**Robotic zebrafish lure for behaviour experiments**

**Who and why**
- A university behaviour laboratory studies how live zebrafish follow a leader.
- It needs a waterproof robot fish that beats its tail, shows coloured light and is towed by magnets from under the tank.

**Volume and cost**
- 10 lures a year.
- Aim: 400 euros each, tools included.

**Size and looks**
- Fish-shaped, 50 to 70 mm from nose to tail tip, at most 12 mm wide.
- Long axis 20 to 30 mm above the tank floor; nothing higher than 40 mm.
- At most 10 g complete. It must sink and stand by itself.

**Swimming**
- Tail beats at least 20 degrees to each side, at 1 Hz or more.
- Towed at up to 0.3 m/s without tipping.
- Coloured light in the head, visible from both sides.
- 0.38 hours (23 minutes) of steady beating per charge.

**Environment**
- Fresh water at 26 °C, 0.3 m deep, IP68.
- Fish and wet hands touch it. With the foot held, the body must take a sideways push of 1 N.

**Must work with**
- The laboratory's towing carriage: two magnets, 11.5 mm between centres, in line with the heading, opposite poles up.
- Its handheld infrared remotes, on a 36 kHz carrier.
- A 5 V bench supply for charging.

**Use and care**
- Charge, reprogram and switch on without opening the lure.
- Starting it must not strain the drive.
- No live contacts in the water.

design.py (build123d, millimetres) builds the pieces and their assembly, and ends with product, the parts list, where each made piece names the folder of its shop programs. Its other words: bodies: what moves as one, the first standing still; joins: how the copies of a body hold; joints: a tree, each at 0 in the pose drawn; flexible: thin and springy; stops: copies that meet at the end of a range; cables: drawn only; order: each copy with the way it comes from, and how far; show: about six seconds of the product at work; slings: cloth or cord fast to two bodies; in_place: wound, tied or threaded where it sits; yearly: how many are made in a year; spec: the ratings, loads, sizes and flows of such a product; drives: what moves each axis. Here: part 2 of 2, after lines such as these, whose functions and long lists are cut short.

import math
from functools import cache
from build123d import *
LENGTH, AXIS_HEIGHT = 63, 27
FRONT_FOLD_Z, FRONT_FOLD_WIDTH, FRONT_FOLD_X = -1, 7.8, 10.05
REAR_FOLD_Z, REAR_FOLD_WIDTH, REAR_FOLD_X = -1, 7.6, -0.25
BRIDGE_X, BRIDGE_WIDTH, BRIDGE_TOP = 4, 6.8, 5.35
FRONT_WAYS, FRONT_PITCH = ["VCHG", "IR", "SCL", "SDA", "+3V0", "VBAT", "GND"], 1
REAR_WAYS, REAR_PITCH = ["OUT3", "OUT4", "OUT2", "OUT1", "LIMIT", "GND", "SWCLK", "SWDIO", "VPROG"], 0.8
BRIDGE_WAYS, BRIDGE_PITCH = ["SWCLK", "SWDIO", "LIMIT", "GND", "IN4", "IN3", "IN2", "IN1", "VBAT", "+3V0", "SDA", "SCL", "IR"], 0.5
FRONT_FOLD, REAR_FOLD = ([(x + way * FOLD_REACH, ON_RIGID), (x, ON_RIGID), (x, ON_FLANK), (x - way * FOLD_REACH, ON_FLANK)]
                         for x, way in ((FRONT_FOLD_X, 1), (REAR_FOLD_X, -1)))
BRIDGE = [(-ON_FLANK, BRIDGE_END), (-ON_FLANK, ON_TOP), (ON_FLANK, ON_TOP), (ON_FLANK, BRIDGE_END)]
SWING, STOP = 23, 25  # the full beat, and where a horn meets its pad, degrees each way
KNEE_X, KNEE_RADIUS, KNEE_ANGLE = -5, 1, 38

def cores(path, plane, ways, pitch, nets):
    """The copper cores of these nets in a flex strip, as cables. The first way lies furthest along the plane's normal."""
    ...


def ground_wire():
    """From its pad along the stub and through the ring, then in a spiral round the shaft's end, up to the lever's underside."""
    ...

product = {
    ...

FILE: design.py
    # Rails: VBAT, 3.7 V from the cell through its protection on the head, 250 mA at most, for the stepper's driver and the lights;
    #   +3V0 from the regulator on the right flank, 20 mA, for the controller and the receiver; VCHG, 5 V and 40 mA from the eyes to the charger.
    # Stepper: two coils of 30 ohms, fed in turn and chopped to 3 V and 100 mA by the left flank's dual bridge (1 A each),
    #   through the rear flex strip and the tail board's arm.
    # Limit contact, for homing only: the lever's horns on the tail board's pads, through the rear flex strip and the bridge to the controller.
    # Wake-up: a Hall switch on the right flank, 2 uA from VBAT, starts the regulator when a magnet like the foot's is held to that side of the back.
    #   The controller holds it on until the remote's off key or an idle time. The tail is never pushed by hand.
    # Receiver and lights: through the front flex strip and the bridge to the controller. There is no brake, encoder or stop button.
    "cables": [*cores(FRONT_FOLD, Plane.XY.offset(AXIS_HEIGHT + FRONT_FOLD_Z), FRONT_WAYS, FRONT_PITCH, ["VBAT", "GND"]),
               *cores(REAR_FOLD, Plane.XY.offset(AXIS_HEIGHT + REAR_FOLD_Z), REAR_WAYS, REAR_PITCH, REAR_WAYS[:4]),
               *cores(BRIDGE, Plane((BRIDGE_X, 0, AXIS_HEIGHT), (0, 1, 0), (1, 0, 0)), BRIDGE_WAYS[::-1], BRIDGE_PITCH, ["VBAT", "GND"]),
               ground_wire()],
    "order": [
        {"put": ["Left flank board-1"]},
        {"put": ["Front flex strip-1", "Rear flex strip-1"], "from": [0, -1, 0], "travel": 8},
        {"group": "head", "steps": [{"put": ["Head board-1"]}, {"put": ["Infrared receiver-1"], "from": [0, 1, 0], "travel": 8},
                                    {"put": ["Eye contact-1"], "from": [0, -1, 0], "travel": 8}, {"put": ["Eye contact-2"], "from": [0, 1, 0], "travel": 8}]},
        {"put": ["@head"], "from": [1, 0, 0], "travel": 10},
        {"group": "drive", "steps": [{"put": ["Tail board-1"]}, {"put": ["Gearmotor-1", "Gearmotor shaft-1"], "from": [0, 1, 0], "travel": 10}]},
        {"put": ["@drive"], "from": [0, -1, 0], "travel": 10},
        {"group": "cell", "steps": [{"put": ["Cell-1"]}, {"put": ["Cell tape-1"], "in_place": "wound"},
                                    {"put": ["Cell pad-1"], "from": [0, -1, 0], "travel": 5}, {"put": ["Cell pad-2"], "from": [0, 1, 0], "travel": 5}]},
        {"put": ["@cell"], "from": [0, -1, 0], "travel": 10},
        {"put": ["Flex bridge-1"], "from": [0, 0, 1], "travel": 8},
        {"put": ["Right flank board-1"], "from": [0, -1, 0], "travel": 8},
        {"put": ["Ring-1"], "from": [-1, 0, 0], "travel": 14},
        # The paste is laid on with a needle
        {"put": ["Motor seal-1"], "in_place": "poured"},
        {"put": ["Tail lever-1"], "from": [0, 0, -1], "travel": 8},
        {"put": ["End piece-1"], "from": [-round(math.cos(math.radians(KNEE_ANGLE)), 3), 0, round(math.sin(math.radians(KNEE_ANGLE)), 3)], "travel": 6},
        # The sleeve is pressed round the fin in its mould
        {"group": "skin", "steps": [{"put": ["Tail fin-1"]}, {"put": ["Tail sleeve-1"], "in_place": "poured"}]},
        {"put": ["@skin"], "from": [-1, 0, 0], "travel": 20},
        {"put": ["Dorsal fin-1"], "from": [0, 0, 1], "travel": 6},
        {"put": ["Anal fin-1"], "from": [0, 0, -1], "travel": 6},
        {"put": ["Body-1"], "from": [0, -1, 0], "travel": 12},
        {"group": "foot", "steps": [{"put": ["Base plate-1"]}, {"put": ["Collar-1"], "from": [0, 0, 1], "travel": 5},
                                    {"put": ["Stalk-1"], "from": [0, 0, 1], "travel": 8}, {"put": ["Magnet-1", "Magnet-2"], "from": [0, 0, -1], "travel": 5}]},
        {"put": ["@foot"], "from": [0, 0, -1], "travel": 10},
    ],
    "show": [{"move": {"tail": STOP}, "seconds": 0.6}, {"move": {"tail": -STOP}, "seconds": 0.8}, {"move": {"tail": 0}, "seconds": 0.4}, {"light": True, "seconds": 0.5},
             *[{"move": {"tail": side * SWING}, "seconds": 0.4} for side in (1, -1) * 4], {"move": {"tail": 0}, "seconds": 0.3}],
    "spec": {"grams": 8.5, "size": [LENGTH, 10.4, 35.2], "volts": 3.7, "watts": 0.39, "run_hours": 0.38, "ip": 68, "depth_m": 0.3, "use": "wet"},
}
